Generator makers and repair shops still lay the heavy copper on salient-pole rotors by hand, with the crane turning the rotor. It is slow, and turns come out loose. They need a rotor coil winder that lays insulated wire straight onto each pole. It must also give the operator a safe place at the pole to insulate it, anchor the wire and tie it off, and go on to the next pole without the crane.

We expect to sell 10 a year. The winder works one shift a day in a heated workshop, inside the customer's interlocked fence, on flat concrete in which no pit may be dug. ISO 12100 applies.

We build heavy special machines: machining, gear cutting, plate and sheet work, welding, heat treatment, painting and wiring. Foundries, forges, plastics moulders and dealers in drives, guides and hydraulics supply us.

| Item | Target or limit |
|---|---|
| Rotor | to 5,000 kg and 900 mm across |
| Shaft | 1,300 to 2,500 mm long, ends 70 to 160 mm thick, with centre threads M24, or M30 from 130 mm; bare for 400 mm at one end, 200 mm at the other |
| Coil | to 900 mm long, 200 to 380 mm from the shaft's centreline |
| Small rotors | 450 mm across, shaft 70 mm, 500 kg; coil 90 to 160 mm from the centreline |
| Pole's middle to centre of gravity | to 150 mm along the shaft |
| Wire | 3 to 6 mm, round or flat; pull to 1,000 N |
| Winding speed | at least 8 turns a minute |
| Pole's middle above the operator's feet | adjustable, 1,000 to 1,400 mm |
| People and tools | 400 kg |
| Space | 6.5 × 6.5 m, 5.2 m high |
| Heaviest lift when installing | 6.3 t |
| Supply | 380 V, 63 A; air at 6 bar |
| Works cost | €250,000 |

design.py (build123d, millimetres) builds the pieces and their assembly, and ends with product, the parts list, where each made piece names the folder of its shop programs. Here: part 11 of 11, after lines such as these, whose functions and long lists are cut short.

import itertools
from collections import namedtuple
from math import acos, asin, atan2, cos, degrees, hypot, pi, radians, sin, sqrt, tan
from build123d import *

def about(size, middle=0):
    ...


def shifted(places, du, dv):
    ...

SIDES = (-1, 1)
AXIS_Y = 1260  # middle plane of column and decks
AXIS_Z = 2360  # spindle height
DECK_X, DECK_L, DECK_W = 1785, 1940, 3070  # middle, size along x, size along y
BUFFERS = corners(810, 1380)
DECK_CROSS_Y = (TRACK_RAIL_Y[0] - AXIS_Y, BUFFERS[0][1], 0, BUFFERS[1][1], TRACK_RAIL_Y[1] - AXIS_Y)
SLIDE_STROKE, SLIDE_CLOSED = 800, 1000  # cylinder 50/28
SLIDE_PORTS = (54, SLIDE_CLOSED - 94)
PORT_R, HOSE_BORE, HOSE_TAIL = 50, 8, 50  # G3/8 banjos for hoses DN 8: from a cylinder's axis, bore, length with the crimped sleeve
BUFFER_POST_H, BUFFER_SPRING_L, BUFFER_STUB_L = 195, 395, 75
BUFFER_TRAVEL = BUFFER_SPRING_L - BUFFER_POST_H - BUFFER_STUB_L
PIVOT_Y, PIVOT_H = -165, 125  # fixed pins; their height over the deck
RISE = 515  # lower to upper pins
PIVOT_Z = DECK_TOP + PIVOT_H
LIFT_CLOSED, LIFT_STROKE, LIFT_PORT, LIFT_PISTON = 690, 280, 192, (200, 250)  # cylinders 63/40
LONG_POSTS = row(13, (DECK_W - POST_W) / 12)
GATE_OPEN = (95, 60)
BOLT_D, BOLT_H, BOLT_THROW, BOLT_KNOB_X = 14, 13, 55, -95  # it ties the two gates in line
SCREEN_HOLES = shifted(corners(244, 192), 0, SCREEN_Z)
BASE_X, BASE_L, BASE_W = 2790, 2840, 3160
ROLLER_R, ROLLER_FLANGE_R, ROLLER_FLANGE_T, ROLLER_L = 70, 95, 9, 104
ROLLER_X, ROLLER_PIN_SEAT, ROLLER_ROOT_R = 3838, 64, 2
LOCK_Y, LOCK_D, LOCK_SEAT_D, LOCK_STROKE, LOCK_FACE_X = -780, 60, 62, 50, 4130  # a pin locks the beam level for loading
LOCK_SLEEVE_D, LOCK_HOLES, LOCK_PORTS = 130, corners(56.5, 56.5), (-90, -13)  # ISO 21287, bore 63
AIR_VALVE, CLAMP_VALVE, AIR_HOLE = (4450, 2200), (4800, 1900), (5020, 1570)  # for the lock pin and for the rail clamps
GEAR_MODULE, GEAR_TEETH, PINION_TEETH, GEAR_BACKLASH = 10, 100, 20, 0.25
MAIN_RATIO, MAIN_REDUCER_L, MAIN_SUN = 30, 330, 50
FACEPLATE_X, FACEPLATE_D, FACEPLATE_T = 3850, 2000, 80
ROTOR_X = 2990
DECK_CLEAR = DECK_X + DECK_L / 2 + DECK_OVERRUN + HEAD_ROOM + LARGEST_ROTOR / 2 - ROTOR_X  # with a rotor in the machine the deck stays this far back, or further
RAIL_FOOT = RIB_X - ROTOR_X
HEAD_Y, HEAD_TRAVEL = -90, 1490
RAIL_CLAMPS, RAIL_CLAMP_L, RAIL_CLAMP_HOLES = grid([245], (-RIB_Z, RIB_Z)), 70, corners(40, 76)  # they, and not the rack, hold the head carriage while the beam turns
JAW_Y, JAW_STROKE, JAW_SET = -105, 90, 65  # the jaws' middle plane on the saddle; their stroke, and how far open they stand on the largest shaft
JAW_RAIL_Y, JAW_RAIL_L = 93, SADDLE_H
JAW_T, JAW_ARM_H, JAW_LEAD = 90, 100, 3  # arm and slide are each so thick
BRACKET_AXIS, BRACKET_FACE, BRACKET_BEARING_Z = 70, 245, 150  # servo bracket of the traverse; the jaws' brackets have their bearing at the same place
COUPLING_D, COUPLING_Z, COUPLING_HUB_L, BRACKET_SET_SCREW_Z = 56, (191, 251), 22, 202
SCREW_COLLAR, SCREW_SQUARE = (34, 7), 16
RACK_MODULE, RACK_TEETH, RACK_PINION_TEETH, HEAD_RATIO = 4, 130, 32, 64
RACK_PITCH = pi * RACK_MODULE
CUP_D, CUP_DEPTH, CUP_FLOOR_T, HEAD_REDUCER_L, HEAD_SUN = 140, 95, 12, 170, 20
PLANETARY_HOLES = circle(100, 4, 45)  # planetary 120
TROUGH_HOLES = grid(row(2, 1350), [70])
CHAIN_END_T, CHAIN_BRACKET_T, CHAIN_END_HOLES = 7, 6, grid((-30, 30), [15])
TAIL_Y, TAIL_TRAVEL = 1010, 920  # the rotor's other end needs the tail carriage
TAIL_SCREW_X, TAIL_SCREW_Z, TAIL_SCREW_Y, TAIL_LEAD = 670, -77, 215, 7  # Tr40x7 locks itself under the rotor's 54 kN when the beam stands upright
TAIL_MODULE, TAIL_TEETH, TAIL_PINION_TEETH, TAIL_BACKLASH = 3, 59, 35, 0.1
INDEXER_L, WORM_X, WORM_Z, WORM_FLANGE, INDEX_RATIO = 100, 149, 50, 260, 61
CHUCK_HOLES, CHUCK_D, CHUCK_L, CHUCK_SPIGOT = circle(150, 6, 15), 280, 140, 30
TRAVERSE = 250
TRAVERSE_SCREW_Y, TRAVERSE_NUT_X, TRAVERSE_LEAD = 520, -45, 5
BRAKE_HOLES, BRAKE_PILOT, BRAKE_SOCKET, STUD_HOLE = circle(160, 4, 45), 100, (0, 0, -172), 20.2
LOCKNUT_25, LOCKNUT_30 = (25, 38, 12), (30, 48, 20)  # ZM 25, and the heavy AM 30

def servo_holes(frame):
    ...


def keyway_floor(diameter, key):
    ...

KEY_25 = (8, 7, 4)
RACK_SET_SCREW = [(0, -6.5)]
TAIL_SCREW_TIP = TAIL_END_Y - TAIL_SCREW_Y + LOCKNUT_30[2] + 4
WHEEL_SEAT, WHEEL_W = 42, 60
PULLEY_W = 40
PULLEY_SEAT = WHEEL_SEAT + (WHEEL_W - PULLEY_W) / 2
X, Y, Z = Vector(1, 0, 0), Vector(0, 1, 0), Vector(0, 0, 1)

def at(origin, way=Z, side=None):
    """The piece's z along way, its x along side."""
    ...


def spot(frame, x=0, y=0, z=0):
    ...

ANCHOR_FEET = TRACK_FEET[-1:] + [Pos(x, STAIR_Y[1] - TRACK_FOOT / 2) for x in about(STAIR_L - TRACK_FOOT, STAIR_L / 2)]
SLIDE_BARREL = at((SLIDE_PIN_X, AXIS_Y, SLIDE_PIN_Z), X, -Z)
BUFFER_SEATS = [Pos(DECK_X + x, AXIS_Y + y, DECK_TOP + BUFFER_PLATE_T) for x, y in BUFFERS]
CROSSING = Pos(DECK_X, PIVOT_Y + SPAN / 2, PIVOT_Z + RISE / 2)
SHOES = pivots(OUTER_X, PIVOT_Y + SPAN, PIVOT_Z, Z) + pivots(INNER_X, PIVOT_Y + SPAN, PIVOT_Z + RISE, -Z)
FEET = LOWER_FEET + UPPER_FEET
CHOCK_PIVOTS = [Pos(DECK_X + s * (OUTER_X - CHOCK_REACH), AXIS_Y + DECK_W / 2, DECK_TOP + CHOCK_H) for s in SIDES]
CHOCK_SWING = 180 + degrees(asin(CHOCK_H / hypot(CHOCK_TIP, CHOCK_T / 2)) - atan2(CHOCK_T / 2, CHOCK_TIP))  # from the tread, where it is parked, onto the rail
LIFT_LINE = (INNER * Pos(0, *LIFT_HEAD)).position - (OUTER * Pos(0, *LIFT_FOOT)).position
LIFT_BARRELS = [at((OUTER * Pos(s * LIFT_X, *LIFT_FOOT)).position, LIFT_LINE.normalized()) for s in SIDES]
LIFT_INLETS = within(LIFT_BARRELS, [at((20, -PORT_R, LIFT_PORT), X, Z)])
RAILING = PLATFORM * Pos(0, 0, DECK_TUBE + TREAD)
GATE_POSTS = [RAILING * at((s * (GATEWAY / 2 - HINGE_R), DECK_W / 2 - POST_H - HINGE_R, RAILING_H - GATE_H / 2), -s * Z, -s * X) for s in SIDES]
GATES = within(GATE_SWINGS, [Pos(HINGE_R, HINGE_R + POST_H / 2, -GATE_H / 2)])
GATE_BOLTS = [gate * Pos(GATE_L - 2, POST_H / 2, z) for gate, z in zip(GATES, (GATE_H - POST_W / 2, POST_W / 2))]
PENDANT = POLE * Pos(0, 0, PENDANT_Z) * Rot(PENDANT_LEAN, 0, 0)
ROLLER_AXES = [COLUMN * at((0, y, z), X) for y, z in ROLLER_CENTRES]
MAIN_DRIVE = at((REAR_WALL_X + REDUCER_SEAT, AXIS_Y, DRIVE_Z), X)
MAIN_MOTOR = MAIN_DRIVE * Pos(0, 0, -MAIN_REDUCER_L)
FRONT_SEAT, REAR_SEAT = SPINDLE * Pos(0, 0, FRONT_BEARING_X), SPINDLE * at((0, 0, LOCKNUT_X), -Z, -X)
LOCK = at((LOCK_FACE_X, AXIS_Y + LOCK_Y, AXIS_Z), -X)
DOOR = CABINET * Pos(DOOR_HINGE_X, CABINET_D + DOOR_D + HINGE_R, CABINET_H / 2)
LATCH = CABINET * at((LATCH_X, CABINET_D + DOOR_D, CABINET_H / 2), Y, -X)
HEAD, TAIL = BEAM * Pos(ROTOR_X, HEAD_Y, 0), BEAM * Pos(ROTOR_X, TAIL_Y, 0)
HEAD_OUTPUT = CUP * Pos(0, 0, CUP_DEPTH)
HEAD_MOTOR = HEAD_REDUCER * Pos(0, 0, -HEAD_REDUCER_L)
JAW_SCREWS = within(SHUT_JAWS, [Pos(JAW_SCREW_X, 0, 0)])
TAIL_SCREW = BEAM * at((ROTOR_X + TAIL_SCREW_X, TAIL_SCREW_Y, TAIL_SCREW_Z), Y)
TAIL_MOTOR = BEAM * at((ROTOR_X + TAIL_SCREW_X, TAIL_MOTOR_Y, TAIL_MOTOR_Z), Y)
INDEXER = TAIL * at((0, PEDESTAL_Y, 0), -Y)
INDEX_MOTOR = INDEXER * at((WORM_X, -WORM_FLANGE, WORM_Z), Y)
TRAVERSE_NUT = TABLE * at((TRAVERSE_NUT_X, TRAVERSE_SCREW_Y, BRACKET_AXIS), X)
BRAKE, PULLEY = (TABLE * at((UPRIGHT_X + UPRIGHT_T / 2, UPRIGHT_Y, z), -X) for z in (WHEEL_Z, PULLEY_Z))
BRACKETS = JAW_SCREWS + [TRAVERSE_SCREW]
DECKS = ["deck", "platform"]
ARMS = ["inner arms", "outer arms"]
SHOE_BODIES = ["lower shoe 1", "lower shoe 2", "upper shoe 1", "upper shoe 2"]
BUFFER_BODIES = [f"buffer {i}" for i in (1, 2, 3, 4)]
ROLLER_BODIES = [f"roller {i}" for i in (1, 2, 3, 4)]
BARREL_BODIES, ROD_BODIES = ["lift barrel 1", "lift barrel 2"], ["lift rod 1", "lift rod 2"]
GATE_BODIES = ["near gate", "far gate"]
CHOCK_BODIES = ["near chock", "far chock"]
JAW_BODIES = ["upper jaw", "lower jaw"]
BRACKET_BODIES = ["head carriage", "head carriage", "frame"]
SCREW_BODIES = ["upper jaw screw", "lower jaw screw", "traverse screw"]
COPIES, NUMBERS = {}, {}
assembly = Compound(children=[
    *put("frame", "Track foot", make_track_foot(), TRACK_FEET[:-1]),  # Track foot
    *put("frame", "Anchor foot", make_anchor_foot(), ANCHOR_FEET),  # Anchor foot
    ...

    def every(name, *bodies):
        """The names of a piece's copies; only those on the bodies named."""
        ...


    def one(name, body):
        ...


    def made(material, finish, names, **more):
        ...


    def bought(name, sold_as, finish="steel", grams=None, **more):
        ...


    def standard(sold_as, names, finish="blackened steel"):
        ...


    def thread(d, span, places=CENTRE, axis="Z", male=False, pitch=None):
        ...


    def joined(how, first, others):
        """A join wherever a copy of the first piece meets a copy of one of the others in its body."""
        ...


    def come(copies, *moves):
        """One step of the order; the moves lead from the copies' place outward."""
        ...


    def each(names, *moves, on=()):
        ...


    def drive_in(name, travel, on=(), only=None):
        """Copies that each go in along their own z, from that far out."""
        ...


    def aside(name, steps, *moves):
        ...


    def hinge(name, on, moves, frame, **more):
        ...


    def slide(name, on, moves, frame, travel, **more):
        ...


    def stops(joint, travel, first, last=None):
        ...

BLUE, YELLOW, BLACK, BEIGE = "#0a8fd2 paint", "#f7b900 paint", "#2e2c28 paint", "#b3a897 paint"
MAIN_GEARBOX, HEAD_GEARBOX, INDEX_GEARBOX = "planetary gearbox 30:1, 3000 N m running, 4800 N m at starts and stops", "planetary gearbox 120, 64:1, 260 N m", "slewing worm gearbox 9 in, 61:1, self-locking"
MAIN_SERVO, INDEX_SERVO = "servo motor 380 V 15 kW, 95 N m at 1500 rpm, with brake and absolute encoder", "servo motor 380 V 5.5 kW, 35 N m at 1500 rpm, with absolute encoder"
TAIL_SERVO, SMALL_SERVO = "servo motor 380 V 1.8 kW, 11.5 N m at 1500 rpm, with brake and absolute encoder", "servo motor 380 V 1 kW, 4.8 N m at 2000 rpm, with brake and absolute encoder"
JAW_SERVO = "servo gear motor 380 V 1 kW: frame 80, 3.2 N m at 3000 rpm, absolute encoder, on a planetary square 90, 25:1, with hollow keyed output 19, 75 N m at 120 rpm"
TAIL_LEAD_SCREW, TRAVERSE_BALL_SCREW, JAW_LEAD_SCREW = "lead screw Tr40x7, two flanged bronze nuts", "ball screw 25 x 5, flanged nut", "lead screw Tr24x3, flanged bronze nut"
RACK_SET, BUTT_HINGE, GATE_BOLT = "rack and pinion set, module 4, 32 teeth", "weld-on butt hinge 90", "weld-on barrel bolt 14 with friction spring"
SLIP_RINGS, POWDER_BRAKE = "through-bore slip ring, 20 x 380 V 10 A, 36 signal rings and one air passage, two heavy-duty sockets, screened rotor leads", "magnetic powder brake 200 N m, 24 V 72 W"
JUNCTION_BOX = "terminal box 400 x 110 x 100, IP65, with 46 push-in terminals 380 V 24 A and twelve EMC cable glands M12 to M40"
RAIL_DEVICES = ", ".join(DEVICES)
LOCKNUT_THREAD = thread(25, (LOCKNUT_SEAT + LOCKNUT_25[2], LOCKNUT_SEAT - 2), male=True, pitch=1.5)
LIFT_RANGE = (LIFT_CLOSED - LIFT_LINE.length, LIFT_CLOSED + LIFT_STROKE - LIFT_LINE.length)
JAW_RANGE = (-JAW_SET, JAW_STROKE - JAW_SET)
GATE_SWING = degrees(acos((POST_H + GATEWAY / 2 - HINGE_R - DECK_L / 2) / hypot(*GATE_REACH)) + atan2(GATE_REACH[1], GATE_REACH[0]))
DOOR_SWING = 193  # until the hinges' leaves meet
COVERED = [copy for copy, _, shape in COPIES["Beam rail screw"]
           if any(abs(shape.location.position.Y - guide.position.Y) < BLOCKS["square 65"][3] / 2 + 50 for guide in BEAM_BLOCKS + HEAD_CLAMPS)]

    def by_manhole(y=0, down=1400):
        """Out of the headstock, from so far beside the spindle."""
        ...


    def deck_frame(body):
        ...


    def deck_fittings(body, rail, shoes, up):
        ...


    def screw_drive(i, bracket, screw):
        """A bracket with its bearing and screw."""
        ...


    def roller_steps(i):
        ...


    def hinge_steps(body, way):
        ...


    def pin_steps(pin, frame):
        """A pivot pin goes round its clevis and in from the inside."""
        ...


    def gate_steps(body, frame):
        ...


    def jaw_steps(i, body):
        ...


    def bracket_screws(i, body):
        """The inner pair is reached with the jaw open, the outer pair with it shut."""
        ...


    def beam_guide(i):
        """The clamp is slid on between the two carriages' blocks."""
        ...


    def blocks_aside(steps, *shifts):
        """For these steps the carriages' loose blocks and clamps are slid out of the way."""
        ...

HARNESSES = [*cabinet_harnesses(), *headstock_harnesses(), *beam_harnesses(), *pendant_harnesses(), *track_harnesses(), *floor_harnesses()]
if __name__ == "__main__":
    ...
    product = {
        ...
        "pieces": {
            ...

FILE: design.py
            **bought("Rack", RACK_SET, "blackened steel"), **bought("Rack pinion", RACK_SET, "blackened steel", threads=thread(6, (25, keyway_floor(25, KEY_25)), RACK_SET_SCREW, "X")),
            **bought("Cable chain", "cable chain 25 x 75, R 50, with separators", "black plastic", 2200, material="PA6-GF30"),
            **bought("Chain end", "steel end connector 25 x 75 with strain relief comb", "black paint", threads=thread(6, (CHAIN_END_T, 0.2), CHAIN_END_HOLES)),
            **bought("Flat chain", "cable chain 18 x 25, R 150", "black plastic", 430, material="PA6-GF30"),
            **bought("Flat chain end", "steel angle connector 18 x 25 with strain relief comb", "black paint"),
            **made("aluminium 6063-T6", BLUE, "Chain channel"),
            **bought("Thrust circlip", "circlip DIN 472 57x2", "blackened steel", material="spring steel", flexible=True),
            **bought("Terminal box", JUNCTION_BOX, BEIGE, 1900), **bought("Terminal lid", JUNCTION_BOX, BEIGE, 350),
            **bought("Head reducer", HEAD_GEARBOX, "black paint", 5800, threads=thread(10, (0, -18), PLANETARY_HOLES) + thread(8, (-HEAD_REDUCER_L, 20 - HEAD_REDUCER_L), servo_holes(130))),
            **bought("Head output", HEAD_GEARBOX, grams=1700), **bought("Head input", HEAD_GEARBOX, grams=500),
            **bought("Small servo case", SMALL_SERVO, "black paint", 6600), **bought("Small servo shaft", SMALL_SERVO, grams=1800),
            **bought("Jaw servo case", JAW_SERVO, "black paint", 5800), **bought("Jaw servo shaft", JAW_SERVO, grams=1200),
            **bought("Coupling", "steel Oldham coupling 56 x 60, 100 N m, square 16 and keyed bore 22", "blackened steel", threads=thread(6, (-COUPLING_D / 2, -SCREW_SQUARE / 2), [(0, BRACKET_SET_SCREW_Z)], "X")),
            **bought("Tail servo case", TAIL_SERVO, "black paint", 8900), **bought("Tail servo shaft", TAIL_SERVO, grams=2400),
            **bought("Index servo case", INDEX_SERVO, "black paint", 23000), **bought("Index servo shaft", INDEX_SERVO, grams=7500),
            **bought("Jaw screw", JAW_LEAD_SCREW, threads=LOCKNUT_THREAD), **bought("Jaw nut", JAW_LEAD_SCREW, "bronze"),
            **bought("Traverse screw", TRAVERSE_BALL_SCREW, threads=LOCKNUT_THREAD), **bought("Traverse nut", TRAVERSE_BALL_SCREW),
            **bought("Tail screw", TAIL_LEAD_SCREW, threads=thread(30, (-30, 2), male=True, pitch=1.5) + thread(30, (TAIL_SCREW_TIP, TAIL_SCREW_TIP - 26), male=True, pitch=1.5)),
            **bought("Tail nut", TAIL_LEAD_SCREW, "bronze"),
            **bought("Thrust locknut", "precision bearing locknut ZM 25, with locking pins", threads=thread(25, (0, LOCKNUT_25[2]), pitch=1.5)), **bought("Tail locknut", "heavy precision bearing locknut AM 30, with locking pins", threads=thread(30, (0, LOCKNUT_30[2]), pitch=1.5)),
            **bought("Fitting washer", "hardened supporting ring DIN 988 S 30x42x2.5"),
            **bought("Rail clamp", "spring-set rail clamp for size 65, holds 3.6 kN, opened by air at 4 bar", "steel", 5200, threads=thread(10, (90, 70), RAIL_CLAMP_HOLES)),
            **standard("angular-contact thrust bearing 25x57x28", "Thrust bearing outer, Thrust bearing inner", "steel"),
            **standard("angular-contact thrust bearing 30x72x38", "Fixed bearing outer, Fixed bearing inner", "steel"),
            **standard("BEARING 6210", "Roller bearing inner, Roller bearing outer", "steel"),
            **standard("BEARING 6204", "Pulley bearing inner, Pulley bearing outer", "steel"),
            **bought("Indexer case", INDEX_GEARBOX, BLUE, 26000, threads=thread(12, (-WORM_FLANGE, 20 - WORM_FLANGE), shifted(servo_holes(180), WORM_X, WORM_Z), "Y")),
            **bought("Indexer ring", INDEX_GEARBOX, grams=19000, threads=thread(16, (INDEXER_L, INDEXER_L - 32), CHUCK_HOLES)), **bought("Indexer worm", INDEX_GEARBOX, grams=5000),
            **bought("Brake case", POWDER_BRAKE, "grey paint", 42000, threads=thread(10, (0, -22), BRAKE_HOLES)),
            **bought("Brake shaft", POWDER_BRAKE, grams=11000, threads=thread(12, (WHEEL_SEAT + WHEEL_W - 1, WHEEL_SEAT + WHEEL_W - 29))),
            **standard("ISO10642 M8x20", "Keeper screw"),
            **standard("ISO10642 M10x30", "Doubler screw"),
            **standard("ISO4017 M8x20", "Pump bolt", "zinc steel"),
            **standard("ISO4017 M8x50", "Pole bolt"),
            **standard("ISO4017 M10x30", "Buffer bolt"),
            **standard("ISO4017 M12x25", "Cabinet bolt"),
            **standard("ISO4017 M16x40", "Cradle bolt"),
            **standard("ISO4017 M20x45", "Headstock bolt"),
            **standard("ISO4017 M12x50", "Grip screw"),
            **standard("ISO4017 M24x150", "Beam bolt"),
            **standard("ISO2338 20x40", "Headstock dowel", "steel"),
            **bought("Beam dowel", "hardened locating pin, shank 16 x 25, round head 20"), **bought("Diamond pin", "hardened locating pin, shank 16 x 25, diamond head 20"),
            **standard("ISO4026 M6x16", "Socket set screw"),
            **standard("ISO4026 M6x8", "Hub set screw"),
            **standard("ISO4026 M8x10", "Pole set screw"),
            **standard("ISO7089 M8", "Pad washer"),
            **standard("ISO7040 M8", "Pole nut"),
            **standard("ISO7040 M16", "Tie rod nut"),
            **standard("ISO7040 M12", "Chock nut", "zinc steel"),
            **standard("ISO7040 M20", "Pulley nut", "zinc steel"),
            **standard("ISO4035 M36x2", "Jack nut"),
            **standard("ISO7040 M24", "Centre nut", "zinc steel"),
            **standard("ISO4762 M4x8", "Pendant screw"),
            **standard("ISO4762 M4x16", "Isolator screw"),
            **standard("ISO4762 M4x20", "Gate switch screw"),
            **standard("ISO4762 M4x30", "Air valve screw"),
            **standard("ISO4762 M5x8", "Device screw"),
            **standard("ISO4762 M6x12", "Guard screw"),
            **standard("ISO4762 M6x20", "Shoe rail screw"),
            **standard("ISO4762 M6x25", "Traverse rail screw"),
            **standard("ISO4762 M6x110", "Lock cylinder screw"),
            **standard("ISO4762 M8x16", "Cover screw", "zinc steel"),
            **standard("ISO4762 M8x20", "Shoe screw"),
            **standard("ISO4762 M8x25", "Track rail screw"),
            **standard("ISO4762 M8x30", "Traverse slide screw"),
            **standard("ISO4762 M8x45", "Rack screw"),
            **standard("ISO4762 M8x100", "Pad screw"),
            **standard("ISO4762 M10x25", "Head reducer screw"),
            **standard("ISO4762 M10x30", "Sole screw"),
            **standard("ISO4762 M10x40", "Brake screw"),
            **standard("ISO4762 M12x35", "Bracket screw"),
            **standard("ISO4762 M12x40", "Main servo screw"),
            **standard("ISO4762 M12x50", "Stop pad screw", "zinc steel"),
            **standard("ISO4762 M12x65", "Block screw"),
            **standard("ISO4762 M16x35", "Saddle screw"),
            **standard("ISO4762 M16x40", "Chuck screw"),
            **standard("ISO4762 M16x50", "Main reducer screw"),
            **standard("ISO4762 M16x60", "Beam rail screw"),
            **standard("ISO4762 M20x70", "Nut bracket screw"),
            **standard("ISO4762 M24x100", "Faceplate screw"),
        },
        "bodies": {body: [copy for name in COPIES for copy in every(name, body)] for body in dict.fromkeys(body for copies in COPIES.values() for _, body, _ in copies)},

        "joins": [
            # MAG welds
            *[join for first, others in {
                "Track side": "Track end, Track cross, Track foot, Anchor foot, Rail pad, Stair side", "Track end": "Track foot, Anchor foot, Near track tread, Track tread, Far track tread",
                "Track cross": "Ram pad, Near track tread, Track tread, Far track tread", "Deck ram pad": "Deck side, Deck spine",
                "Stair side": "Stair end, Stair cross, Anchor foot", "Stair end": "Anchor foot, Tall leg, Middle leg, Low leg, Apron, Pump shelf", "Stair cross": "Tall leg, Middle leg, Low leg, Pump shelf",
                "Step bearer": "Tall leg, Middle leg, Low leg, Top tread, Step tread", "Top tread": "Top newel, Upper baluster", "Step tread": "Lower baluster, Bottom newel",
                "Handrail": "Top newel, Upper baluster, Lower baluster, Bottom newel",
                "Deck end": "Deck side, Deck spine, Deck tread, Near deck tread, Gate stop", "Deck spine": "Deck cross, Foot pad, Upper shoe pad",
                "Platform tread": "Deck side, Deck end, Deck spine, Deck cross, Near platform tread", "Near platform tread": "Deck side, Deck end, Deck spine, Deck cross",
                "Deck tread": "Deck side, Foot pad, Shoe pad, Buffer bar, Sensor lug", "Near deck tread": "Deck side, Foot pad, Shoe pad, Buffer bar",
                "Zone lug": "Near track tread", "Chock abutment": "Deck end, Shoe pad", "Zone flag": "Deck cross",
                "Riser": "Riser sole, Deck cross", "Buffer post": "Buffer plate", "Lift lug": "Scissor arm",
                "Railing post": "Deck side, Deck end, Long top rail, Return rail", "Long top rail": "End top rail, Return rail", "End top rail": "Rail sleeve",
                "Gate rail": "Gate stile, Gate bar, Bolt barrel, Bolt keeper", "Hinge leaf": "Gate stile, Cabinet door", "Hinge fixed": "Railing post, Hinge post", "Pendant shell": "Pendant front, Pendant rim",
                "Base side": "Base end, Base cross, Base foot, Base plate", "Base cross": "Base stringer, Base foot, Base plate", "Base end": "Base stringer, Base foot, Base plate", "Base stringer": "Base foot, Base plate",
                "Cradle foot": "Cradle back, Cradle rib, Cradle side", "Cradle back": "Cradle rib, Cradle shelf, Cradle side, Cradle shoulder, Horn cap",
                "Cradle front": "Cradle shelf, Cradle side, Cradle shoulder, Horn cap", "Cradle shelf": "Cradle rib",
                "Headstock floor": "Front wall, Rear wall, Hatch frame, Headstock side", "Headstock side": "Front wall, Rear wall, Hatch frame, Headstock roof",
                "Front wall": "Front boss, Lock sleeve, Lifting bar, Headstock roof", "Rear wall": "Rear boss, Lifting bar, Headstock roof, Cable tray, Cable arm, Lubricator arm",
                "Bearing web": "Front wall, Rear wall, Headstock roof",
                "Cabinet shell": "Cabinet floor, Cabinet roof, Cabinet front, Panel stand", "Cabinet front": "Hinge post, Cabinet floor, Cabinet roof", "Earth stud": "Cabinet shell, Cabinet door, Beam wall, Base side, Stair end, Stand leg",
                "Faceplate": "Faceplate cover, Faceplate tie",
                "Beam back": "Beam wall, Beam end, Beam rib, Long beam seat, Short beam seat, Tail motor plate, Tail stop", "Beam end": "Beam wall, Beam rib", "Beam rib": "Rack bar, Tail motor plate",
                "Head saddle": "Stop dog, Jaw stop, Reducer cup, Chain bracket", "Pedestal plate": "Tail saddle, Outer web, Inner web, Pedestal face",
                "Stand leg": "Stand foot, Stand side", "Stand side": "Stand end, Stand table", "Stand table": "Traverse stop, Stop post", "Inlet post": "Felt plate", "Traverse slide": "Traverse nut bracket, Upright, Inlet post",
                "Strap stud": "Cabinet shell", "Rear wall tie": "Rear wall", "Headstock tie": "Front wall, Headstock side, Bearing web", "Roof tie": "Headstock roof", "Cabinet tie": "Cabinet shell", "Beam tie": "Beam back, Beam rib", "Trough tie": "Chain trough",
                "Head tie": "Head saddle, Chain bracket", "Tail tie": "Tail saddle", "Track tie": "Near track tread, Track tread, Far track tread, Stair cross, Stair end, Pump shelf",
                "Deck tie": "Deck tread, Near deck tread, Deck cross, Deck end", "Platform tie": "End top rail, Deck cross, Deck end", "Stand tie": "Stand leg, Stand end, Stop post",
            }.items() for join in joined("weld", first, others)],
            *[join for join in joined("weld", "Railing post", "End top rail") if join[0] in every("Railing post")[2 * len(LONG_POSTS):]],
            *[join for first, others in {
                "Scissor arm": "Centre bush, End bush", "Outer scissor arm": "Centre bush, End bush", "Support roller": "Roller bearing outer",
                "Front boss": "Front bearing cup, Inner seal", "Rear boss": "Rear bearing cup, Inner seal", "Seal ring": "Nose seal",
                "Spindle": "Front bearing cone, Rear bearing cone", "Main input": "Main servo shaft",
                "Base plate": "Headstock dowel", "Faceplate": "Beam dowel, Diamond pin", "Small servo shaft": "Head input", "Servo bracket": "Thrust bearing outer", "Jaw bracket": "Thrust bearing outer",
                "Fixed block": "Fixed bearing outer",
                "Indexer worm": "Index servo shaft", "Guide pulley": "Pulley bearing outer",
            }.items() for join in joined("press", first, others)],
            *joined("snap", "DIN rail", RAIL_DEVICES), *joined("snap", "Cabinet shell", "Filter fan, Outlet filter"), *joined("snap", "Mounting panel", "Cross duct, Upright duct"),
            ["Slot edging-1", "Far track tread-1", "snap"], ["Deck grommet-1", "Deck tread-1", "snap"],
            ["Entry grommet-1", "Cabinet floor-1", "glue"], ["Wall grommet-1", "Rear wall-1", "glue"], ["Beam grommet-1", "Beam back-1", "glue"], ["Door seal-1", "Cabinet door-1", "glue"], ["Wire eyelet-1", "Inlet post-1", "glue"],
            ["Wheel lining-1", "Tension wheel-1", "glue"], *joined("glue", "Felt pad", "Felt plate"),
            ["Foot switch-1", "Platform tread-1", "rests"], ["Foot switch-1", "Near platform tread-1", "rests"], ["Wire reel-1", "Base plate-1", "rests"],
            *joined("rests", "Offset seat", "Base plate"), *joined("rests", "Offset liner", "Base plate"),
        ],
        "joints": [
            hinge("spindle", "frame", "beam", FRONT_SEAT),
            hinge("main pinion", "frame", "main pinion", MAIN_DRIVE),
            hinge("main motor", "frame", "main motor", MAIN_MOTOR),
            *[hinge(body, "frame", body, axis * Pos(0, 0, ROLLER_X)) for body, axis in zip(ROLLER_BODIES, ROLLER_AXES)],
            slide("lock pin", "frame", "lock pin", LOCK, (0, LOCK_STROKE)),
            slide("head carriage", "beam", "head carriage", HEAD * at((RAIL_FOOT, 0, 0), -Y), (0, HEAD_TRAVEL)),
            hinge("rack pinion", "head carriage", "rack pinion", HEAD_OUTPUT),
            hinge("head motor", "head carriage", "head motor", HEAD_MOTOR),
            *[slide(body, "head carriage", body, screw, JAW_RANGE) for body, screw in zip(JAW_BODIES, JAW_SCREWS)],
            *[hinge(body, on, body, bracket * Pos(0, 0, BRACKET_BEARING_Z)) for body, on, bracket in zip(SCREW_BODIES, BRACKET_BODIES, BRACKETS)],
            slide("tail carriage", "beam", "tail carriage", TAIL * at((RAIL_FOOT, 0, 0), Y), (0, TAIL_TRAVEL)),
            hinge("tail screw", "beam", "tail screw", TAIL_SCREW),
            hinge("tail motor", "beam", "tail motor", TAIL_MOTOR),
            hinge("pole index", "tail carriage", "chuck", INDEXER),
            hinge("index motor", "tail carriage", "index motor", INDEX_MOTOR),
            slide("deck slide", "frame", "deck", SLIDE_BARREL, (-SLIDE_STROKE, 0)),
            # The scissor's hinges and shoes go only as far as the lift's stroke takes them
            hinge("inner arms", "deck", "inner arms", at((DECK_X, PIVOT_Y, PIVOT_Z), X)),
            hinge("outer arms", "inner arms", "outer arms", at(CROSSING.position, X)),
            hinge("platform", "outer arms", "platform", at((DECK_X, PIVOT_Y, PIVOT_Z + RISE), X)),
            *[slide(body, DECKS[i // 2], body, at(shoe.position, Y), (-210, 50)) for i, (body, shoe) in enumerate(zip(SHOE_BODIES, SHOES))],
            *[hinge(body, "outer arms", body, at(barrel.position, X)) for body, barrel in zip(BARREL_BODIES, LIFT_BARRELS)],
            *[slide(name, barrel, rod, frame, LIFT_RANGE, after={"deck slide": -DECK_CLEAR}) for name, barrel, rod, frame in zip(("lift", "second lift ram"), BARREL_BODIES, ROD_BODIES, LIFT_BARRELS)],
            *[slide(body, "deck", body, seat, (-BUFFER_TRAVEL, 0)) for body, seat in zip(BUFFER_BODIES, BUFFER_SEATS)],
            *[hinge(body, "deck", body, at(pivot.position, s * Y), range=[0, round(CHOCK_SWING, 2)], holds_by="hand", after={"deck slide": -DECK_CLEAR, "lift": round(LIFT_RANGE[1], 2)})
              for s, body, pivot in zip(SIDES, CHOCK_BODIES, CHOCK_PIVOTS)],
            *[hinge(body, "platform", body, post, range=[round(angle - GATE_SWING, 2), angle], holds_by="hand") for body, post, angle in zip(GATE_BODIES, GATE_POSTS, GATE_OPEN)],
            slide("gate bolt", "near gate", "gate bolt", GATE_BOLTS[0] * at((0, BOLT_H, 0), X), (0, BOLT_THROW), holds_by=["Bolt barrel-1", "Gate bolt-1"]),
            hinge("cabinet door", "frame", "cabinet door", at(DOOR.position, -Z), range=[0, DOOR_SWING], holds_by="hand", after={"door latch": 90}),
            hinge("door latch", "cabinet door", "door latch", LATCH, range=[0, 90], holds_by=["Latch housing-1", "Latch knob-1"]),
            slide("traverse", "frame", "traverse", TRAVERSE_NUT, about(TRAVERSE)),
            hinge("tension wheel", "traverse", "tension wheel", BRAKE),
            hinge("guide pulley", "traverse", "guide pulley", PULLEY),
        ],
        "stops": [
            *stops("head carriage", (0, HEAD_TRAVEL), ["Stop dog-1", "Stop pad-1"], ["Stop dog-1", "Stop pad-2"]),
            *stops("tail carriage", (0, TAIL_TRAVEL), ["Tail nut bracket-1", "Tail stop-1"], ["Tail nut bracket-1", "Tail stop-2"]),
            *stops("upper jaw", JAW_RANGE, ["Jaw arm-1", "Jaw stop-1"], ["Jaw arm-1", "Jaw bracket-1"]),
            *stops("lower jaw", JAW_RANGE, ["Jaw arm-2", "Jaw stop-1"], ["Jaw arm-2", "Jaw bracket-2"]),
            *stops("lock pin", (0, LOCK_STROKE), ["Lock rod-1", "Lock cylinder-1"]),
            *stops("deck slide", (-SLIDE_STROKE, 0), ["Slide rod-1", "Slide barrel-1"]),
            *stops("lift", LIFT_RANGE, ["Lift rod-1", "Lift barrel-1"]),
            *stops("near chock", (0, CHOCK_SWING), ["Chock-1", "Near deck tread-1"], ["Chock-1", "Shoe rail-1"]),
            *stops("far chock", (0, CHOCK_SWING), ["Chock-2", "Deck tread-1"], ["Chock-2", "Shoe rail-2"]),
            *stops("gate bolt", (0, BOLT_THROW), ["Gate bolt-1", "Bolt barrel-1"]),
            *stops("traverse", about(TRAVERSE), ["Traverse slide-1", "Traverse stop-1"], ["Traverse slide-1", "Traverse stop-2"]),
        ],
        "loops": [
            *[{"between": [ARMS[i < 2], body], "at": spot(shoe), "axis": [1, 0, 0]} for i, (body, shoe) in enumerate(zip(SHOE_BODIES, SHOES))],
            *[{"between": [rod, "inner arms"], "at": spot(barrel, z=LIFT_LINE.length), "axis": [1, 0, 0]} for rod, barrel in zip(ROD_BODIES, LIFT_BARRELS)],
        ],
        "couples": [
            {"follows": "main pinion", "drive": "spindle", "ratio": -GEAR_TEETH / PINION_TEETH, "between": ["Main pinion-1", "Main gear-1"]},
            {"follows": "main motor", "drive": "main pinion", "ratio": MAIN_RATIO, "between": ["Main input-1", "Main output-1"], "unit": True},
            *[{"follows": body, "drive": "spindle", "ratio": -FACEPLATE_D / 2 / ROLLER_R, "between": [one("Support roller", body), "Faceplate-1"], "friction": True} for body in ROLLER_BODIES],
            {"follows": "rack pinion", "drive": "head carriage", "ratio": 360 / (RACK_PITCH * RACK_PINION_TEETH), "between": ["Rack pinion-1", "Rack-1"], "unit": True},
            {"follows": "head motor", "drive": "rack pinion", "ratio": HEAD_RATIO, "between": ["Head input-1", "Head output-1"], "unit": True},
            *[{"follows": body + " screw", "drive": body, "ratio": -360 / JAW_LEAD, "between": [f"Jaw screw-{i}", f"Jaw nut-{i}"], "unit": True} for i, body in enumerate(JAW_BODIES, 1)],
            {"follows": "tail screw", "drive": "tail carriage", "ratio": -360 / TAIL_LEAD, "between": ["Tail screw-1", "Tail nut-1"], "unit": True},
            {"follows": "tail motor", "drive": "tail screw", "ratio": -TAIL_TEETH / TAIL_PINION_TEETH, "between": ["Tail pinion-1", "Tail gear-1"]},
            {"follows": "index motor", "drive": "pole index", "ratio": INDEX_RATIO, "between": ["Indexer worm-1", "Indexer ring-1"], "unit": True},
            {"follows": "traverse screw", "drive": "traverse", "ratio": -360 / TRAVERSE_LEAD, "between": ["Traverse screw-1", "Traverse nut-1"], "unit": True},
        ],
        "followers": [{"joint": body, "between": [one("Buffer cap", body), every("Deck cross", "platform")[DECK_CROSS_Y.index(y)]], "toward": 1} for body, (_, y) in zip(BUFFER_BODIES, BUFFERS)],
        "springs": [{"copy": spring, "from": ["deck", spot(seat)], "to": [body, spot(seat, z=BUFFER_SPRING_L)]} for spring, body, seat in zip(every("Buffer spring"), BUFFER_BODIES, BUFFER_SEATS)],
        "drives": [
            {"joint": "spindle", "by": ["Main servo case-1", "Main servo shaft-1"], "rated": 13000, "peak": 22000, "speed": 60, "brake": True},  # 95 N m x 30 x 5 x 0.92
            {"joint": "head carriage", "by": ["Small servo case-2", "Small servo shaft-2"], "rated": 4000, "peak": 6500, "speed": 200, "brake": True},  # 260 N m on a radius of 64
            *[{"joint": body, "by": [f"Jaw servo case-{i}", f"Jaw servo shaft-{i}"], "rated": 42000, "peak": 50000, "speed": 6, "brake": True} for i, body in enumerate(JAW_BODIES, 1)],
            {"joint": "tail carriage", "by": ["Tail servo case-1", "Tail servo shaft-1"], "rated": 6000, "peak": 15000, "speed": 80, "brake": True},  # 11.5 N m x 59 / 35, lead 7, 0.35
            {"joint": "pole index", "by": ["Index servo case-1", "Index servo shaft-1"], "rated": 850, "peak": 2100, "speed": 140, "brake": True},
            {"joint": "traverse", "by": ["Small servo case-1", "Small servo shaft-1"], "rated": 5000, "peak": 12000, "speed": 160, "brake": True},  # 4.8 N m, lead 5, 0.9
            {"joint": "lock pin", "by": ["Lock cylinder-1", "Lock rod-1"], "rated": 1100, "peak": 1750, "speed": 100, "brake": False},  # 4 to 6 bar
            {"joint": "deck slide", "by": ["Slide barrel-1", "Slide rod-1"], "rated": 8000, "peak": 11700, "speed": 40, "brake": True},
            {"joint": "lift", "by": ["Lift barrel-1", "Lift rod-1"], "rated": 90000, "peak": 96000, "speed": 13, "brake": True},
        ],
        "tools": [
            {"on": "Beam back-1", "at": [ROTOR_X, AXIS_Y, AXIS_Z], "payload_kg": 5500},  # the rotor, centred on the spindle; chuck and jaws share it, and move only with the beam level
            {"on": "Platform tread-1", "at": spot(RAILING), "payload_kg": 500},
        ],
        "harnesses": HARNESSES,
        # Frames are turned over or hung from the crane for what comes from below, and lead screws are turned into their nuts
        "order": [
            # Column base
            *come(["Base side-1"]), *each("Base end", 150 * Z), *come(["Base side-2"], 150 * Z), *each("Base cross, Base stringer", 150 * Z), *each("Base foot", -60 * Z), *come(["Earth stud-4"], 50 * Y),
            *each("Jack nut, Jack screw, Base plate, Headstock dowel", 200 * Z), *each("Levelling shoe", -40 * Z), *each("Base anchor", 200 * Z),
            # Headstock and cradle
            *aside("headstock", each("Headstock floor") + each("Front wall, Rear wall, Hatch frame, Lifting bar", 100 * Z) + each("Front boss, Lock sleeve", -200 * X) + each("Rear boss, Lubricator arm, Cable arm", 200 * X)
                   + drive_in("Rear wall tie", 30) + each("Bearing web", 900 * Z) + each("Cable tray", 400 * Y) + come(["Headstock side-1"], -50 * Y) + drive_in("Headstock tie", 30)
                   + come(["Headstock side-2"], 50 * Y) + each("Headstock roof", 50 * Z) + drive_in("Roof tie", 30), 100 * Z),
            *come(every("Headstock bolt")[::2], 60 * Z, 700 * Y, 540 * Z, 1700 * X), *come(every("Headstock bolt")[1::2], 60 * Z, -700 * Y, 540 * Z, 1700 * X),
            *aside("cradle", each("Cradle foot") + each("Cradle back", 100 * Z) + each("Cradle rib, Cradle shelf, Cradle side, Cradle shoulder, Cradle front", -300 * X) + each("Horn cap", 50 * Z), -100 * X, 100 * Z),
            *each("Cradle bolt", 100 * Z), *each("Cradle tie bolt", -320 * X),
            # Spindle and main drive
            *come(["Inner seal-1", "Grease union-1"], 100 * X, *by_manhole()), *come(["Inner seal-2", "Grease union-2"], -100 * X, *by_manhole()),
            *come(["Lock cylinder-1", "Lock rod-1"], 150 * X, *by_manhole(LOCK_Y)), *each("Lock cylinder screw", 130 * X, *by_manhole(LOCK_Y)), *each("Lock pin", -250 * X),
            *[step for i, (_, z) in enumerate((AIR_VALVE, CLAMP_VALVE)) for copies in (every("Air valve")[i:i + 1], every("Air valve screw")[2 * i:2 * i + 2])
              for step in come(copies, 100 * Y, *by_manhole(-900, z - 800))],
            *each("Wall grommet", 500 * X),
            *come(every("Grease union")[2:], 1000 * Y, -400 * Z, 1700 * X), *each("Grease nipple", -30 * Y, on="frame"),
            *each("Grease brush", 20 * Y, 450 * X), *each("Lubricator", -20 * Y, 450 * X),
            *aside("spindle", each("Spindle") + aside("nose seal", each("Seal ring") + each("Nose seal", -40 * X), 1350 * X) + come(["Front bearing cup-1", "Front bearing cone-1"], 1300 * X), -1400 * X),
            *come(["Rear bearing cup-1", "Rear bearing cone-1"], 600 * X), *each("Spindle locknut, Gap ring, Gap ring screw", 500 * X), *each("Seal ring screw", -200 * X), *come(["Gear key-1"], 60 * Y), *come(["Gear key-2"], -60 * Y),
            *aside("main drive", come(["Main reducer-1", "Main output-1", "Main input-1"]) + come(["Main servo case-1", "Main servo shaft-1"], -150 * X) + each("Main servo screw", -560 * X)
                   + each("Main pinion, Pinion washer, Pinion bolt", 150 * X), 250 * X, 1150 * X),
            *each("Main reducer screw", 600 * X), *each("Main gear", 200 * X, -100 * Z, 300 * X), *each("End plate, End plate screw", 450 * X),
            *come(["Slip ring rotor-1", "Slip ring stator-1"], 300 * X), *each("Slip ring screw", 300 * X), *each("Torque arm", 15 * X, -60 * Z, 100 * X), *each("Torque arm screw", 50 * Z),
            # Faceplate, rollers, covers
            *aside("faceplate", each("Faceplate") + each("Faceplate cover, Faceplate tie, Beam dowel, Diamond pin", -50 * X), -200 * X), *each("Faceplate screw", -200 * X),
            *[step for i in (1, 2, 3, 4) for step in roller_steps(i)],
            *each("Middle cover, Side cover", -50 * X), *each("Roof cover", 50 * Z), *drive_in("Cover screw", 50), *each("Air unit, Air unit screw", -150 * Y),
            # Beam
            *aside("beam", each("Beam back") + each("Long beam seat, Short beam seat", 50 * X) + each("Tail motor plate, Tail stop, Beam rib, Rack bar, Beam wall, Beam end", -400 * X)
                   + drive_in("Beam tie", 30) + each("Beam grommet", 50 * X), -500 * X),
            *aside("trough", each("Chain trough") + drive_in("Trough tie", 30), 45 * Z, -500 * X), *come(every("Guard screw")[:len(TROUGH_HOLES)], -500 * X), *each("Beam bolt", -500 * X), *each("Cable chain", 45 * Z, -500 * X), *each("Chain screw", 55 * Z, -300 * X),
            *come(["Chain channel-1"], 30 * Z, -400 * X), *come(["Chain channel-2"], -30 * Z, -400 * X), *come(every("Channel screw")[:1], 70 * Z, -400 * X), *come(every("Channel screw")[1:], -70 * Z, -400 * X),
            *come(["Tail servo case-1", "Tail servo shaft-1"], -80 * Y, -400 * X), *each("Servo screw", -240 * Y, on="beam"),
            *each("Stop pad, Stop pad screw, Rack, Rack screw", -400 * X),
            *[step for i in (0, 1) for step in beam_guide(i)],
            *come([copy for copy in every("Beam rail screw") if copy not in COVERED], -220 * X),
            *blocks_aside(come(COVERED, -220 * X), -720, 220),
            # Tail carriage with its screw
            *blocks_aside(aside("tail carriage", each("Tail saddle") + come(["Pedestal plate-1"], -50 * X) + each("Outer web, Inner web", 450 * Z) + come(["Pedestal plate-2"], 200 * Z)
                   + each("Pedestal face", -50 * Y) + drive_in("Tail tie", 30) + each("Tail nut bracket, Nut bracket screw", 300 * X) + drive_in("Tail nut", -200) + drive_in("Tail nut screw", 200)
                   + each("Flat chain end, Chain end screw", 150 * Z, on="tail carriage")
                   + aside("tail screw", come(["Fixed block-1"]) + come(["Fixed bearing inner-1", "Fixed bearing outer-1"], -60 * Y) + each("Tail screw", 160 * Y)
                           + come(["Tail locknut-1"], -100 * Y) + come(["Ring nut-1"], -100 * Y) + each("Tail gear", -100 * Y) + drive_in("Hub set screw", 80, on="tail screw"), -1400 * Y)
                   + come(["Fixed block-2"], 150 * Y) + each("Fitting washer", 80 * Y) + come(["Fixed bearing inner-2", "Fixed bearing outer-2"], 80 * Y)
                   + come(["Tail locknut-2"], 50 * Y) + come(["Ring nut-2"], 50 * Y), -400 * X), -720),
            *blocks_aside(each("Block screw", -400 * X) + each("Saddle screw", -90 * X, on="tail carriage") + each("Tail pinion", 40 * Y, -400 * X) + each("Hub set screw", 20 * Z, -400 * X, on="tail motor"), -720),
            *blocks_aside(each("Gear guard", -400 * X) + come(every("Guard screw")[len(TROUGH_HOLES):], -400 * X), -720),
            {"put": ["Flat chain-1"], "in_place": "threaded"}, *each("Flat chain screw", 70 * Z, -400 * X),  # link by link, along its channel and behind the saddle
            *come(["Indexer case-1", "Indexer ring-1", "Indexer worm-1"], -100 * Y), *each("Indexer screw", -200 * Y),
            *aside("chuck", each("Chuck") + each("Draw bolt", 80 * Y), -200 * Y), *each("Chuck screw", -200 * Y), *each("Collet, Grip screw", -150 * Y),
            *come(["Index servo case-1", "Index servo shaft-1"], -120 * Z), *each("Index servo screw", -360 * Z),
            # Head carriage and jaws
            *aside("head carriage", each("Head saddle") + each("Stop dog, Reducer cup, Chain bracket", 60 * X) + each("Jaw stop", -60 * X) + drive_in("Head tie", 20)
                   + come(["Head reducer-1", "Head output-1", "Head input-1"], -200 * X)
                   + each("Head reducer screw, Rack pinion", 200 * X) + drive_in("Hub set screw", 80, on="rack pinion")
                   + come(["Small servo case-2", "Small servo shaft-2"], -80 * X) + each("Servo screw", -230 * X, on="head carriage")
                   + each("Jaw rail, Jaw rail screw", -100 * X) + each("Jaw block", JAW_RAIL_L * Z), -400 * X),
            *each("Saddle screw, Rail clamp screw", -400 * X, on="head carriage"),
            *[step for i, body in enumerate(JAW_BODIES) for step in jaw_steps(i, body)],
            *each("Jaw slide screw", -250 * X),
            *[step for i, body in enumerate(JAW_BODIES) for step in bracket_screws(i, body)],
            *aside("chain end", each("Chain end"), -150 * Y, 35 * Z, -400 * X), *each("Chain end screw", 20 * Z, -150 * Y, -400 * X, on="head carriage"),
            *each("Earth stud, Terminal box", -50 * Z, on="beam"), *each("Panel screw", -30 * Z, -100 * X, on="beam"),
            # Cabinet
            *aside("cabinet", each("Cabinet floor") + each("Cabinet shell, Cabinet roof", 50 * Z) + each("Strap stud, Cabinet tie", -50 * X) + each("Panel stand, Cabinet front, Hinge post", 500 * Y), 100 * Z, 600 * Y),
            *each("Cabinet bolt, Entry grommet", 100 * Z, 500 * Y), *come(["Earth stud-1"], -100 * X, 300 * Y),
            *aside("panel", each("Mounting panel") + each("Cross duct, Upright duct, Main drive, Index drive, Small drive, Braking resistor, DIN rail, Device screw, " + RAIL_DEVICES, 280 * Y), 500 * Y),
            *each("Panel screw", 500 * Y, on="frame"), *each("Filter fan, Outlet filter, Isolator handle, Fence socket, Key switch", 150 * X), *come(["Stop button-2"], 150 * X),
            *each("Isolator, Button nut", -100 * X, 300 * Y, on="frame"),
            *each("Isolator screw", 50 * X),
            # Track, stairs and power pack
            *each("Floor duct", 1000 * Y), *each("Duct bolt", 50 * Z),
            *aside("track", come(["Track side-1"]) + each("Track end", 80 * Z) + come(["Track side-2"], 80 * Z) + each("Track cross", 80 * Z) + come(["Stair side-1"], 80 * Z) + each("Stair end", 80 * Z)
                   + come(["Stair side-2"], 80 * Z) + each("Stair cross", 80 * Z) + each("Track foot, Anchor foot", -40 * Z) + come(["Earth stud-5"], 50 * X)
                   + each("Ram pad, Rail pad, Near track tread, Track tread, Far track tread, Apron, Pump shelf, Tall leg, Middle leg, Low leg, Step bearer", 600 * Z) + come(["Step tread-2"], 600 * Z) + come(["Step tread-1"], 600 * Z)
                   + each("Top tread, Top newel, Upper baluster, Lower baluster, Bottom newel, Handrail, Zone lug", 600 * Z, on="frame") + drive_in("Track tie", 30), 100 * Z),
            *come(every("Anchor bolt")[:len(ANCHOR_FEET)], 100 * Z), *come(["Valve block-1", "Oil tank-1", "Pump motor-1"], 30 * Z, -400 * Y),
            *each("Pump bolt, Slot edging", 22 * Z), *drive_in("Zone sensor", -60, on="frame"), *drive_in("Zone sensor nut", 40, on="frame"),
            *each("Track rail, Track rail screw", 60 * Z), *each("Track block", -2600 * X), *each("Ram bracket, Ram bracket screw", 150 * Z, on="frame"),
            *come(["Slide barrel-1", "Slide rod-1"], 100 * Z), *each("Ram pin", -100 * Y, on="frame"), *each("Keeper, Keeper screw", 50 * Y, on="frame"),
            # Sliding deck
            *aside("deck", deck_frame("deck") + each("Deck ram pad, Riser, Riser sole, Zone flag", -50 * Z) + each("Deck tread, Near deck tread, Foot pad, Shoe pad, Sensor lug", 50 * Z, on="deck") + drive_in("Deck tie", 30)
                   + each("Buffer bar, Ram bracket, Ram bracket screw", -150 * Z, on="deck") + each("Lift sensor", -60 * X) + each("Sensor nut", 40 * X)
                   + each("Chock abutment", 50 * Y) + deck_fittings("deck", "Shoe rail", SHOE_BODIES[:2], Z)
                   + each("Chock", 100 * Z) + each("Chock bolt", 60 * Y) + each("Chock nut", -30 * Y), 150 * Z),
            *each("Sole screw, Deck grommet", 50 * Z), *each("Ram pin", -100 * Y, on="deck"), *come(every("Keeper")[1:2], 50 * Y), *come(every("Keeper screw")[1:2], 50 * Y),
            *[step for i, body in enumerate(BUFFER_BODIES, 1) for step in aside(body, come([f"Buffer plate-{i}"]) + come([f"Buffer post-{i}"], 50 * Z) + come([f"Buffer rod-{i}"], -400 * Z)
                                                                                + come([f"Buffer spring-{i}"], 400 * Z) + come([f"Buffer cap-{i}"], 100 * Z), 50 * Z)],
            *each("Buffer bolt", 60 * Z),
            # Scissor
            *aside("scissor", [
                *aside("near inner arm", come(["Scissor arm-1"]) + come(["Lift lug-1"], 50 * X) + come(["Centre bush-1", "End bush-1", "End bush-2"], -50 * X)),
                *come(["Inner doubler-1"], 50 * X), *come(every("Doubler screw")[:12], 60 * X), *each("Inner tie rod", 60 * X),
                *aside("lift cylinders", each("Upper lift shaft") + come(["Lift barrel-1", "Lift rod-1"], -150 * X) + each("Lower lift shaft", 200 * X) + come(["Lift barrel-2", "Lift rod-2"], 200 * X)
                       + each("Hose end, Bleed plug", 60 * X), 150 * X),
                *aside("far inner arm", come(["Scissor arm-2"]) + come(["Lift lug-2"], -50 * X) + come(["Centre bush-2", "End bush-3", "End bush-4"], 50 * X) + come(["Inner doubler-2"], -50 * X)
                       + come(every("Doubler screw")[12:24], -60 * X), 150 * X),
                *drive_in("Tie rod nut", 40, on="inner arms"), *drive_in("Centre pin", -130), *drive_in("Thrust washer", -100),
                *aside("near outer arm", come(["Outer scissor arm-1"]) + come(["Centre bush-3", "End bush-5", "End bush-6"], -50 * X), -100 * X), *each("Outer tie rod", 60 * X),
                *aside("far outer arm", come(["Outer scissor arm-2"]) + come(["Centre bush-4", "End bush-7", "End bush-8"], 50 * X), 100 * X),
                *come(["Outer doubler-1"], -80 * X), *come(["Outer doubler-2"], 80 * X),
                *[step for name in ("Doubler screw", "Tie rod nut", "Centre washer", "Centre nut") for step in drive_in(name, 70, on="outer arms")],
            ], 600 * Z),
            # Platform, gates and pendant
            *aside("platform", deck_frame("platform") + each("Foot pad, Upper shoe pad", -50 * Z, on="platform") + each("Platform tread, Near platform tread, Railing post, Long top rail, End top rail, Return rail, Rail sleeve", 80 * Z)
                   + drive_in("Platform tie", 30) + each("Gate stop", 50 * Y) + each("Gate switch, Gate switch screw", -25 * Y, 50 * Z) + come(["Gland-1"], 30 * Z) + come(["Gland nut-1"], -60 * Z)
                   + deck_fittings("platform", "Upper shoe rail", SHOE_BODIES[2:], -Z) + [step for body, gate in zip(GATE_BODIES, GATES) for step in gate_steps(body, gate)], 200 * Z),
            *[step for name in ("Pivot pin", "Flush nipple") for pin, frame in zip(every(name), FEET + SHOES) for step in pin_steps(pin, frame)],
            *drive_in("Keeper", 80, only=every("Keeper")[2:]), *drive_in("Keeper screw", 100, only=every("Keeper screw")[2:]), *drive_in("Flush nipple", 20, on="outer arms"),
            *each("Pole foot, Pole bolt", 80 * Z), *each("Pole nut", -30 * Z), *each("Pole", 60 * Z),
            *aside("pendant", [
                *each("Pendant shell"), *each("Pendant front", 50 * PENDANT.y_axis.direction), *each("Pendant rim", -50 * PENDANT.y_axis.direction),
                *each("Pendant socket", -50 * PENDANT.z_axis.direction), *drive_in("Socket screw", 30), *drive_in("Gland", 30, only=["Gland-2"]), *drive_in("Gland nut", 30, only=["Gland nut-2"]),
                *each("Touch screen, Stop button, Push button", 60 * PENDANT.y_axis.direction, on="platform"), *drive_in("Button nut", 130, on="platform"),
                *[step for i, side in enumerate(SIDES) for step in come(every("Pendant screw")[2 * i:2 * i + 2], -55 * PENDANT.y_axis.direction, -30 * side * X - 15 * PENDANT.z_axis.direction, -80 * PENDANT.y_axis.direction)],
                *each("Pendant terminals", -22 * PENDANT.z_axis.direction, -80 * PENDANT.y_axis.direction), *drive_in("Pendant screw", 30, only=every("Pendant screw")[len(SCREEN_HOLES):]),
            ], 80 * Z),
            *each("Pole set screw", 30 * Y),

            # Wire stand
            *aside("wire stand", [
                *each("Stand table"), *each("Stand side, Stand end, Stand leg, Stand foot", -80 * Z), *come(["Earth stud-6"], -50 * Y),
                *each("Traverse stop, Stop post", 80 * Z), *drive_in("Stand tie", 30), *each("Traverse rail, Traverse rail screw", 80 * Z), *each("Traverse block", -350 * X),
                *aside("traverse", screw_drive(2, "Servo bracket-1", "Traverse screw-1") + each("Coupling", 120 * X) + drive_in("Socket set screw", 60, on="traverse screw")
                       + come(["Small servo case-1", "Small servo shaft-1"], 80 * X) + each("Servo screw", 230 * X, on="frame")
                       + aside("traverse slide", each("Traverse slide") + each("Traverse nut bracket, Upright, Inlet post", 80 * Z) + come(["Felt plate-1"], 50 * Y)
                               + each("Traverse nut, Nut flange screw", -100 * X, on="traverse"), -350 * X), 200 * Z),
                *each("Traverse slide screw", 60 * Z), *each("Bracket screw", 150 * Z, on="frame"),
                *come(["Brake case-1", "Brake shaft-1"], 130 * X), *each("Brake screw, Tension wheel, Wheel washer, Wheel bolt", -150 * X),
                *aside("guide pulley", each("Guide pulley") + come(["Pulley bearing inner-1", "Pulley bearing outer-1"], 40 * X) + each("Pulley spacer", -50 * X)
                       + come(["Pulley bearing inner-2", "Pulley bearing outer-2"], -40 * X) + each("Pulley stud", -130 * X) + each("Pulley collar", 100 * X), -100 * X),
                *each("Pulley nut", 40 * X), *each("Wire eyelet", 100 * Y), {"put": ["Wheel lining-1"], "in_place": "wound"},
                *come(["Felt pad-1"], 80 * Z), *come(["Felt pad-2"], 80 * Z), *come(["Felt plate-2"], 80 * Z), *each("Pad spring, Pad washer, Pad screw", 120 * Z), *each("Pad nut", -30 * Z),
                *each("Wire guard", -150 * X), *each("Screw cover", 150 * Y), *drive_in("Stand guard screw", 130), *each("Stop box", 50 * Y), *each("Stop box screw", -40 * Y), *come(["Stop button-3"], 60 * Y),
            ], 100 * Z),
            *come(every("Anchor bolt")[len(ANCHOR_FEET):], 100 * Z), *each("Mains plug, Foot switch, Wire reel, Offset liner", 100 * Z),
            *aside("offset seat", each("Offset seat") + each("Pinch bolt", 60 * Y), 100 * Z),
            # What closes over the wiring
            *aside("cabinet door", each("Cabinet door") + hinge_steps("cabinet door", 50 * Y) + come(["Latch housing-1", "Latch knob-1"], 60 * Y) + each("Button nut, Earth stud, Door seal", -60 * Y, on="cabinet door")
                   + each("Latch tongue", -30 * Y), 19 * X, 100 * Y),
            *each("Hatch cover, Hatch screw", 50 * X), *each("Terminal lid", -150 * X), *each("Pendant back, Pendant back screw", -30 * PENDANT.y_axis.direction),
        ],
        "show": [
            {"move": {"lock pin": LOCK_STROKE, "head carriage": 760, "tail carriage": 470, "upper jaw": JAW_RANGE[1], "lower jaw": JAW_RANGE[1], "near gate": GATE_OPEN[0], "far gate": GATE_OPEN[1]}, "seconds": 1.2},
            {"move": {"gate bolt": BOLT_THROW, "lock pin": 0, "upper jaw": 0, "lower jaw": 0, "lift": -55, "deck slide": -SLIDE_STROKE, "traverse": -100}, "seconds": 1.3},
            {"move": {"spindle": 360, "traverse": 100, "tension wheel": 760, "guide pulley": 1600}, "seconds": 3.5, "steady": True},
            {"move": {"pole index": 90, "lift": 90, "deck slide": -DECK_CLEAR}, "seconds": 1},
        ],
        "stands": False,
        "mounted": [copy for name in ("Levelling shoe", "Base anchor", "Track foot", "Anchor foot", "Stand foot", "Anchor bolt") for copy in every(name)],  # the plain track feet only stand on the floor
        "carries": [{"on": ["Platform tread-1", "Near platform tread-1"], "newtons": 5000}, {"on": ["Collet-1", "Jaw liner-2"], "newtons": 54000}],
        "fills": [{"in": "Oil tank-1", "of": "mineral oil", "litres": 5}],
        "spec": {
            "grams": 17000000,
            "volts": 380, "watts": 28000,
            "work": [{"drive": body, "by": "motor", "out": body, "travel": JAW_STROKE, "newtons": 27000, "rated": 42000} for body in JAW_BODIES],  # a jaw lifts half the rotor
            "loads": [{"joint": "spindle", "newton_metres": 2900}, {"on": "Guide pulley-1", "newtons": 1100, "way": [0, -1, 0], "at": spot(PULLEY, z=PULLEY_SEAT + PULLEY_W / 2)}],  # winding torque; the wire's pull
            "flows": [
                *[{"of": "oil", "bar": 60, "in": spot(SLIDE_BARREL, -PORT_R, 0, port - HOSE_TAIL + 3), "out": spot(SLIDE_BARREL, -22, 0, port), "bore": 6} for port in SLIDE_PORTS],
                {"of": "oil", "bar": 150, "in": spot(LIFT_INLETS[0], z=HOSE_TAIL - 3), "out": spot(LIFT_BARRELS[0], 0, -PORT_R, LIFT_PORT - HOSE_TAIL + 3), "bore": 6},
                {"of": "oil", "bar": 150, "in": spot(LIFT_BARRELS[1], 0, -PORT_R, LIFT_PORT - HOSE_TAIL + 3), "out": spot(LIFT_BARRELS[1], z=LIFT_PORT), "bore": 6},
                *[{"of": "air", "bar": 6, "in": spot(LOCK, -52, 0, port), "out": spot(LOCK, -12, 0, port), "bore": 4} for port in LOCK_PORTS],
            ],
            "size": [BASE_X + BASE_L, None, AXIS_Z + FACEPLATE_D / 2],
            "mates": [["Rail pad-1", "rail bed 30"], ["Shoe pad-1", "rail bed 25"], ["Riser sole-1", "flange block 30 table"], ["Servo bracket-1", "servo 130 input"],
                      ["Reducer cup-1", "planetary 120 mount"], ["Tail nut bracket-1", "nut housing 40"], ["Pendant front-1", "22 hole"], ["Jaw bracket-1", "planetary square 90 mount"]],
        },
    }
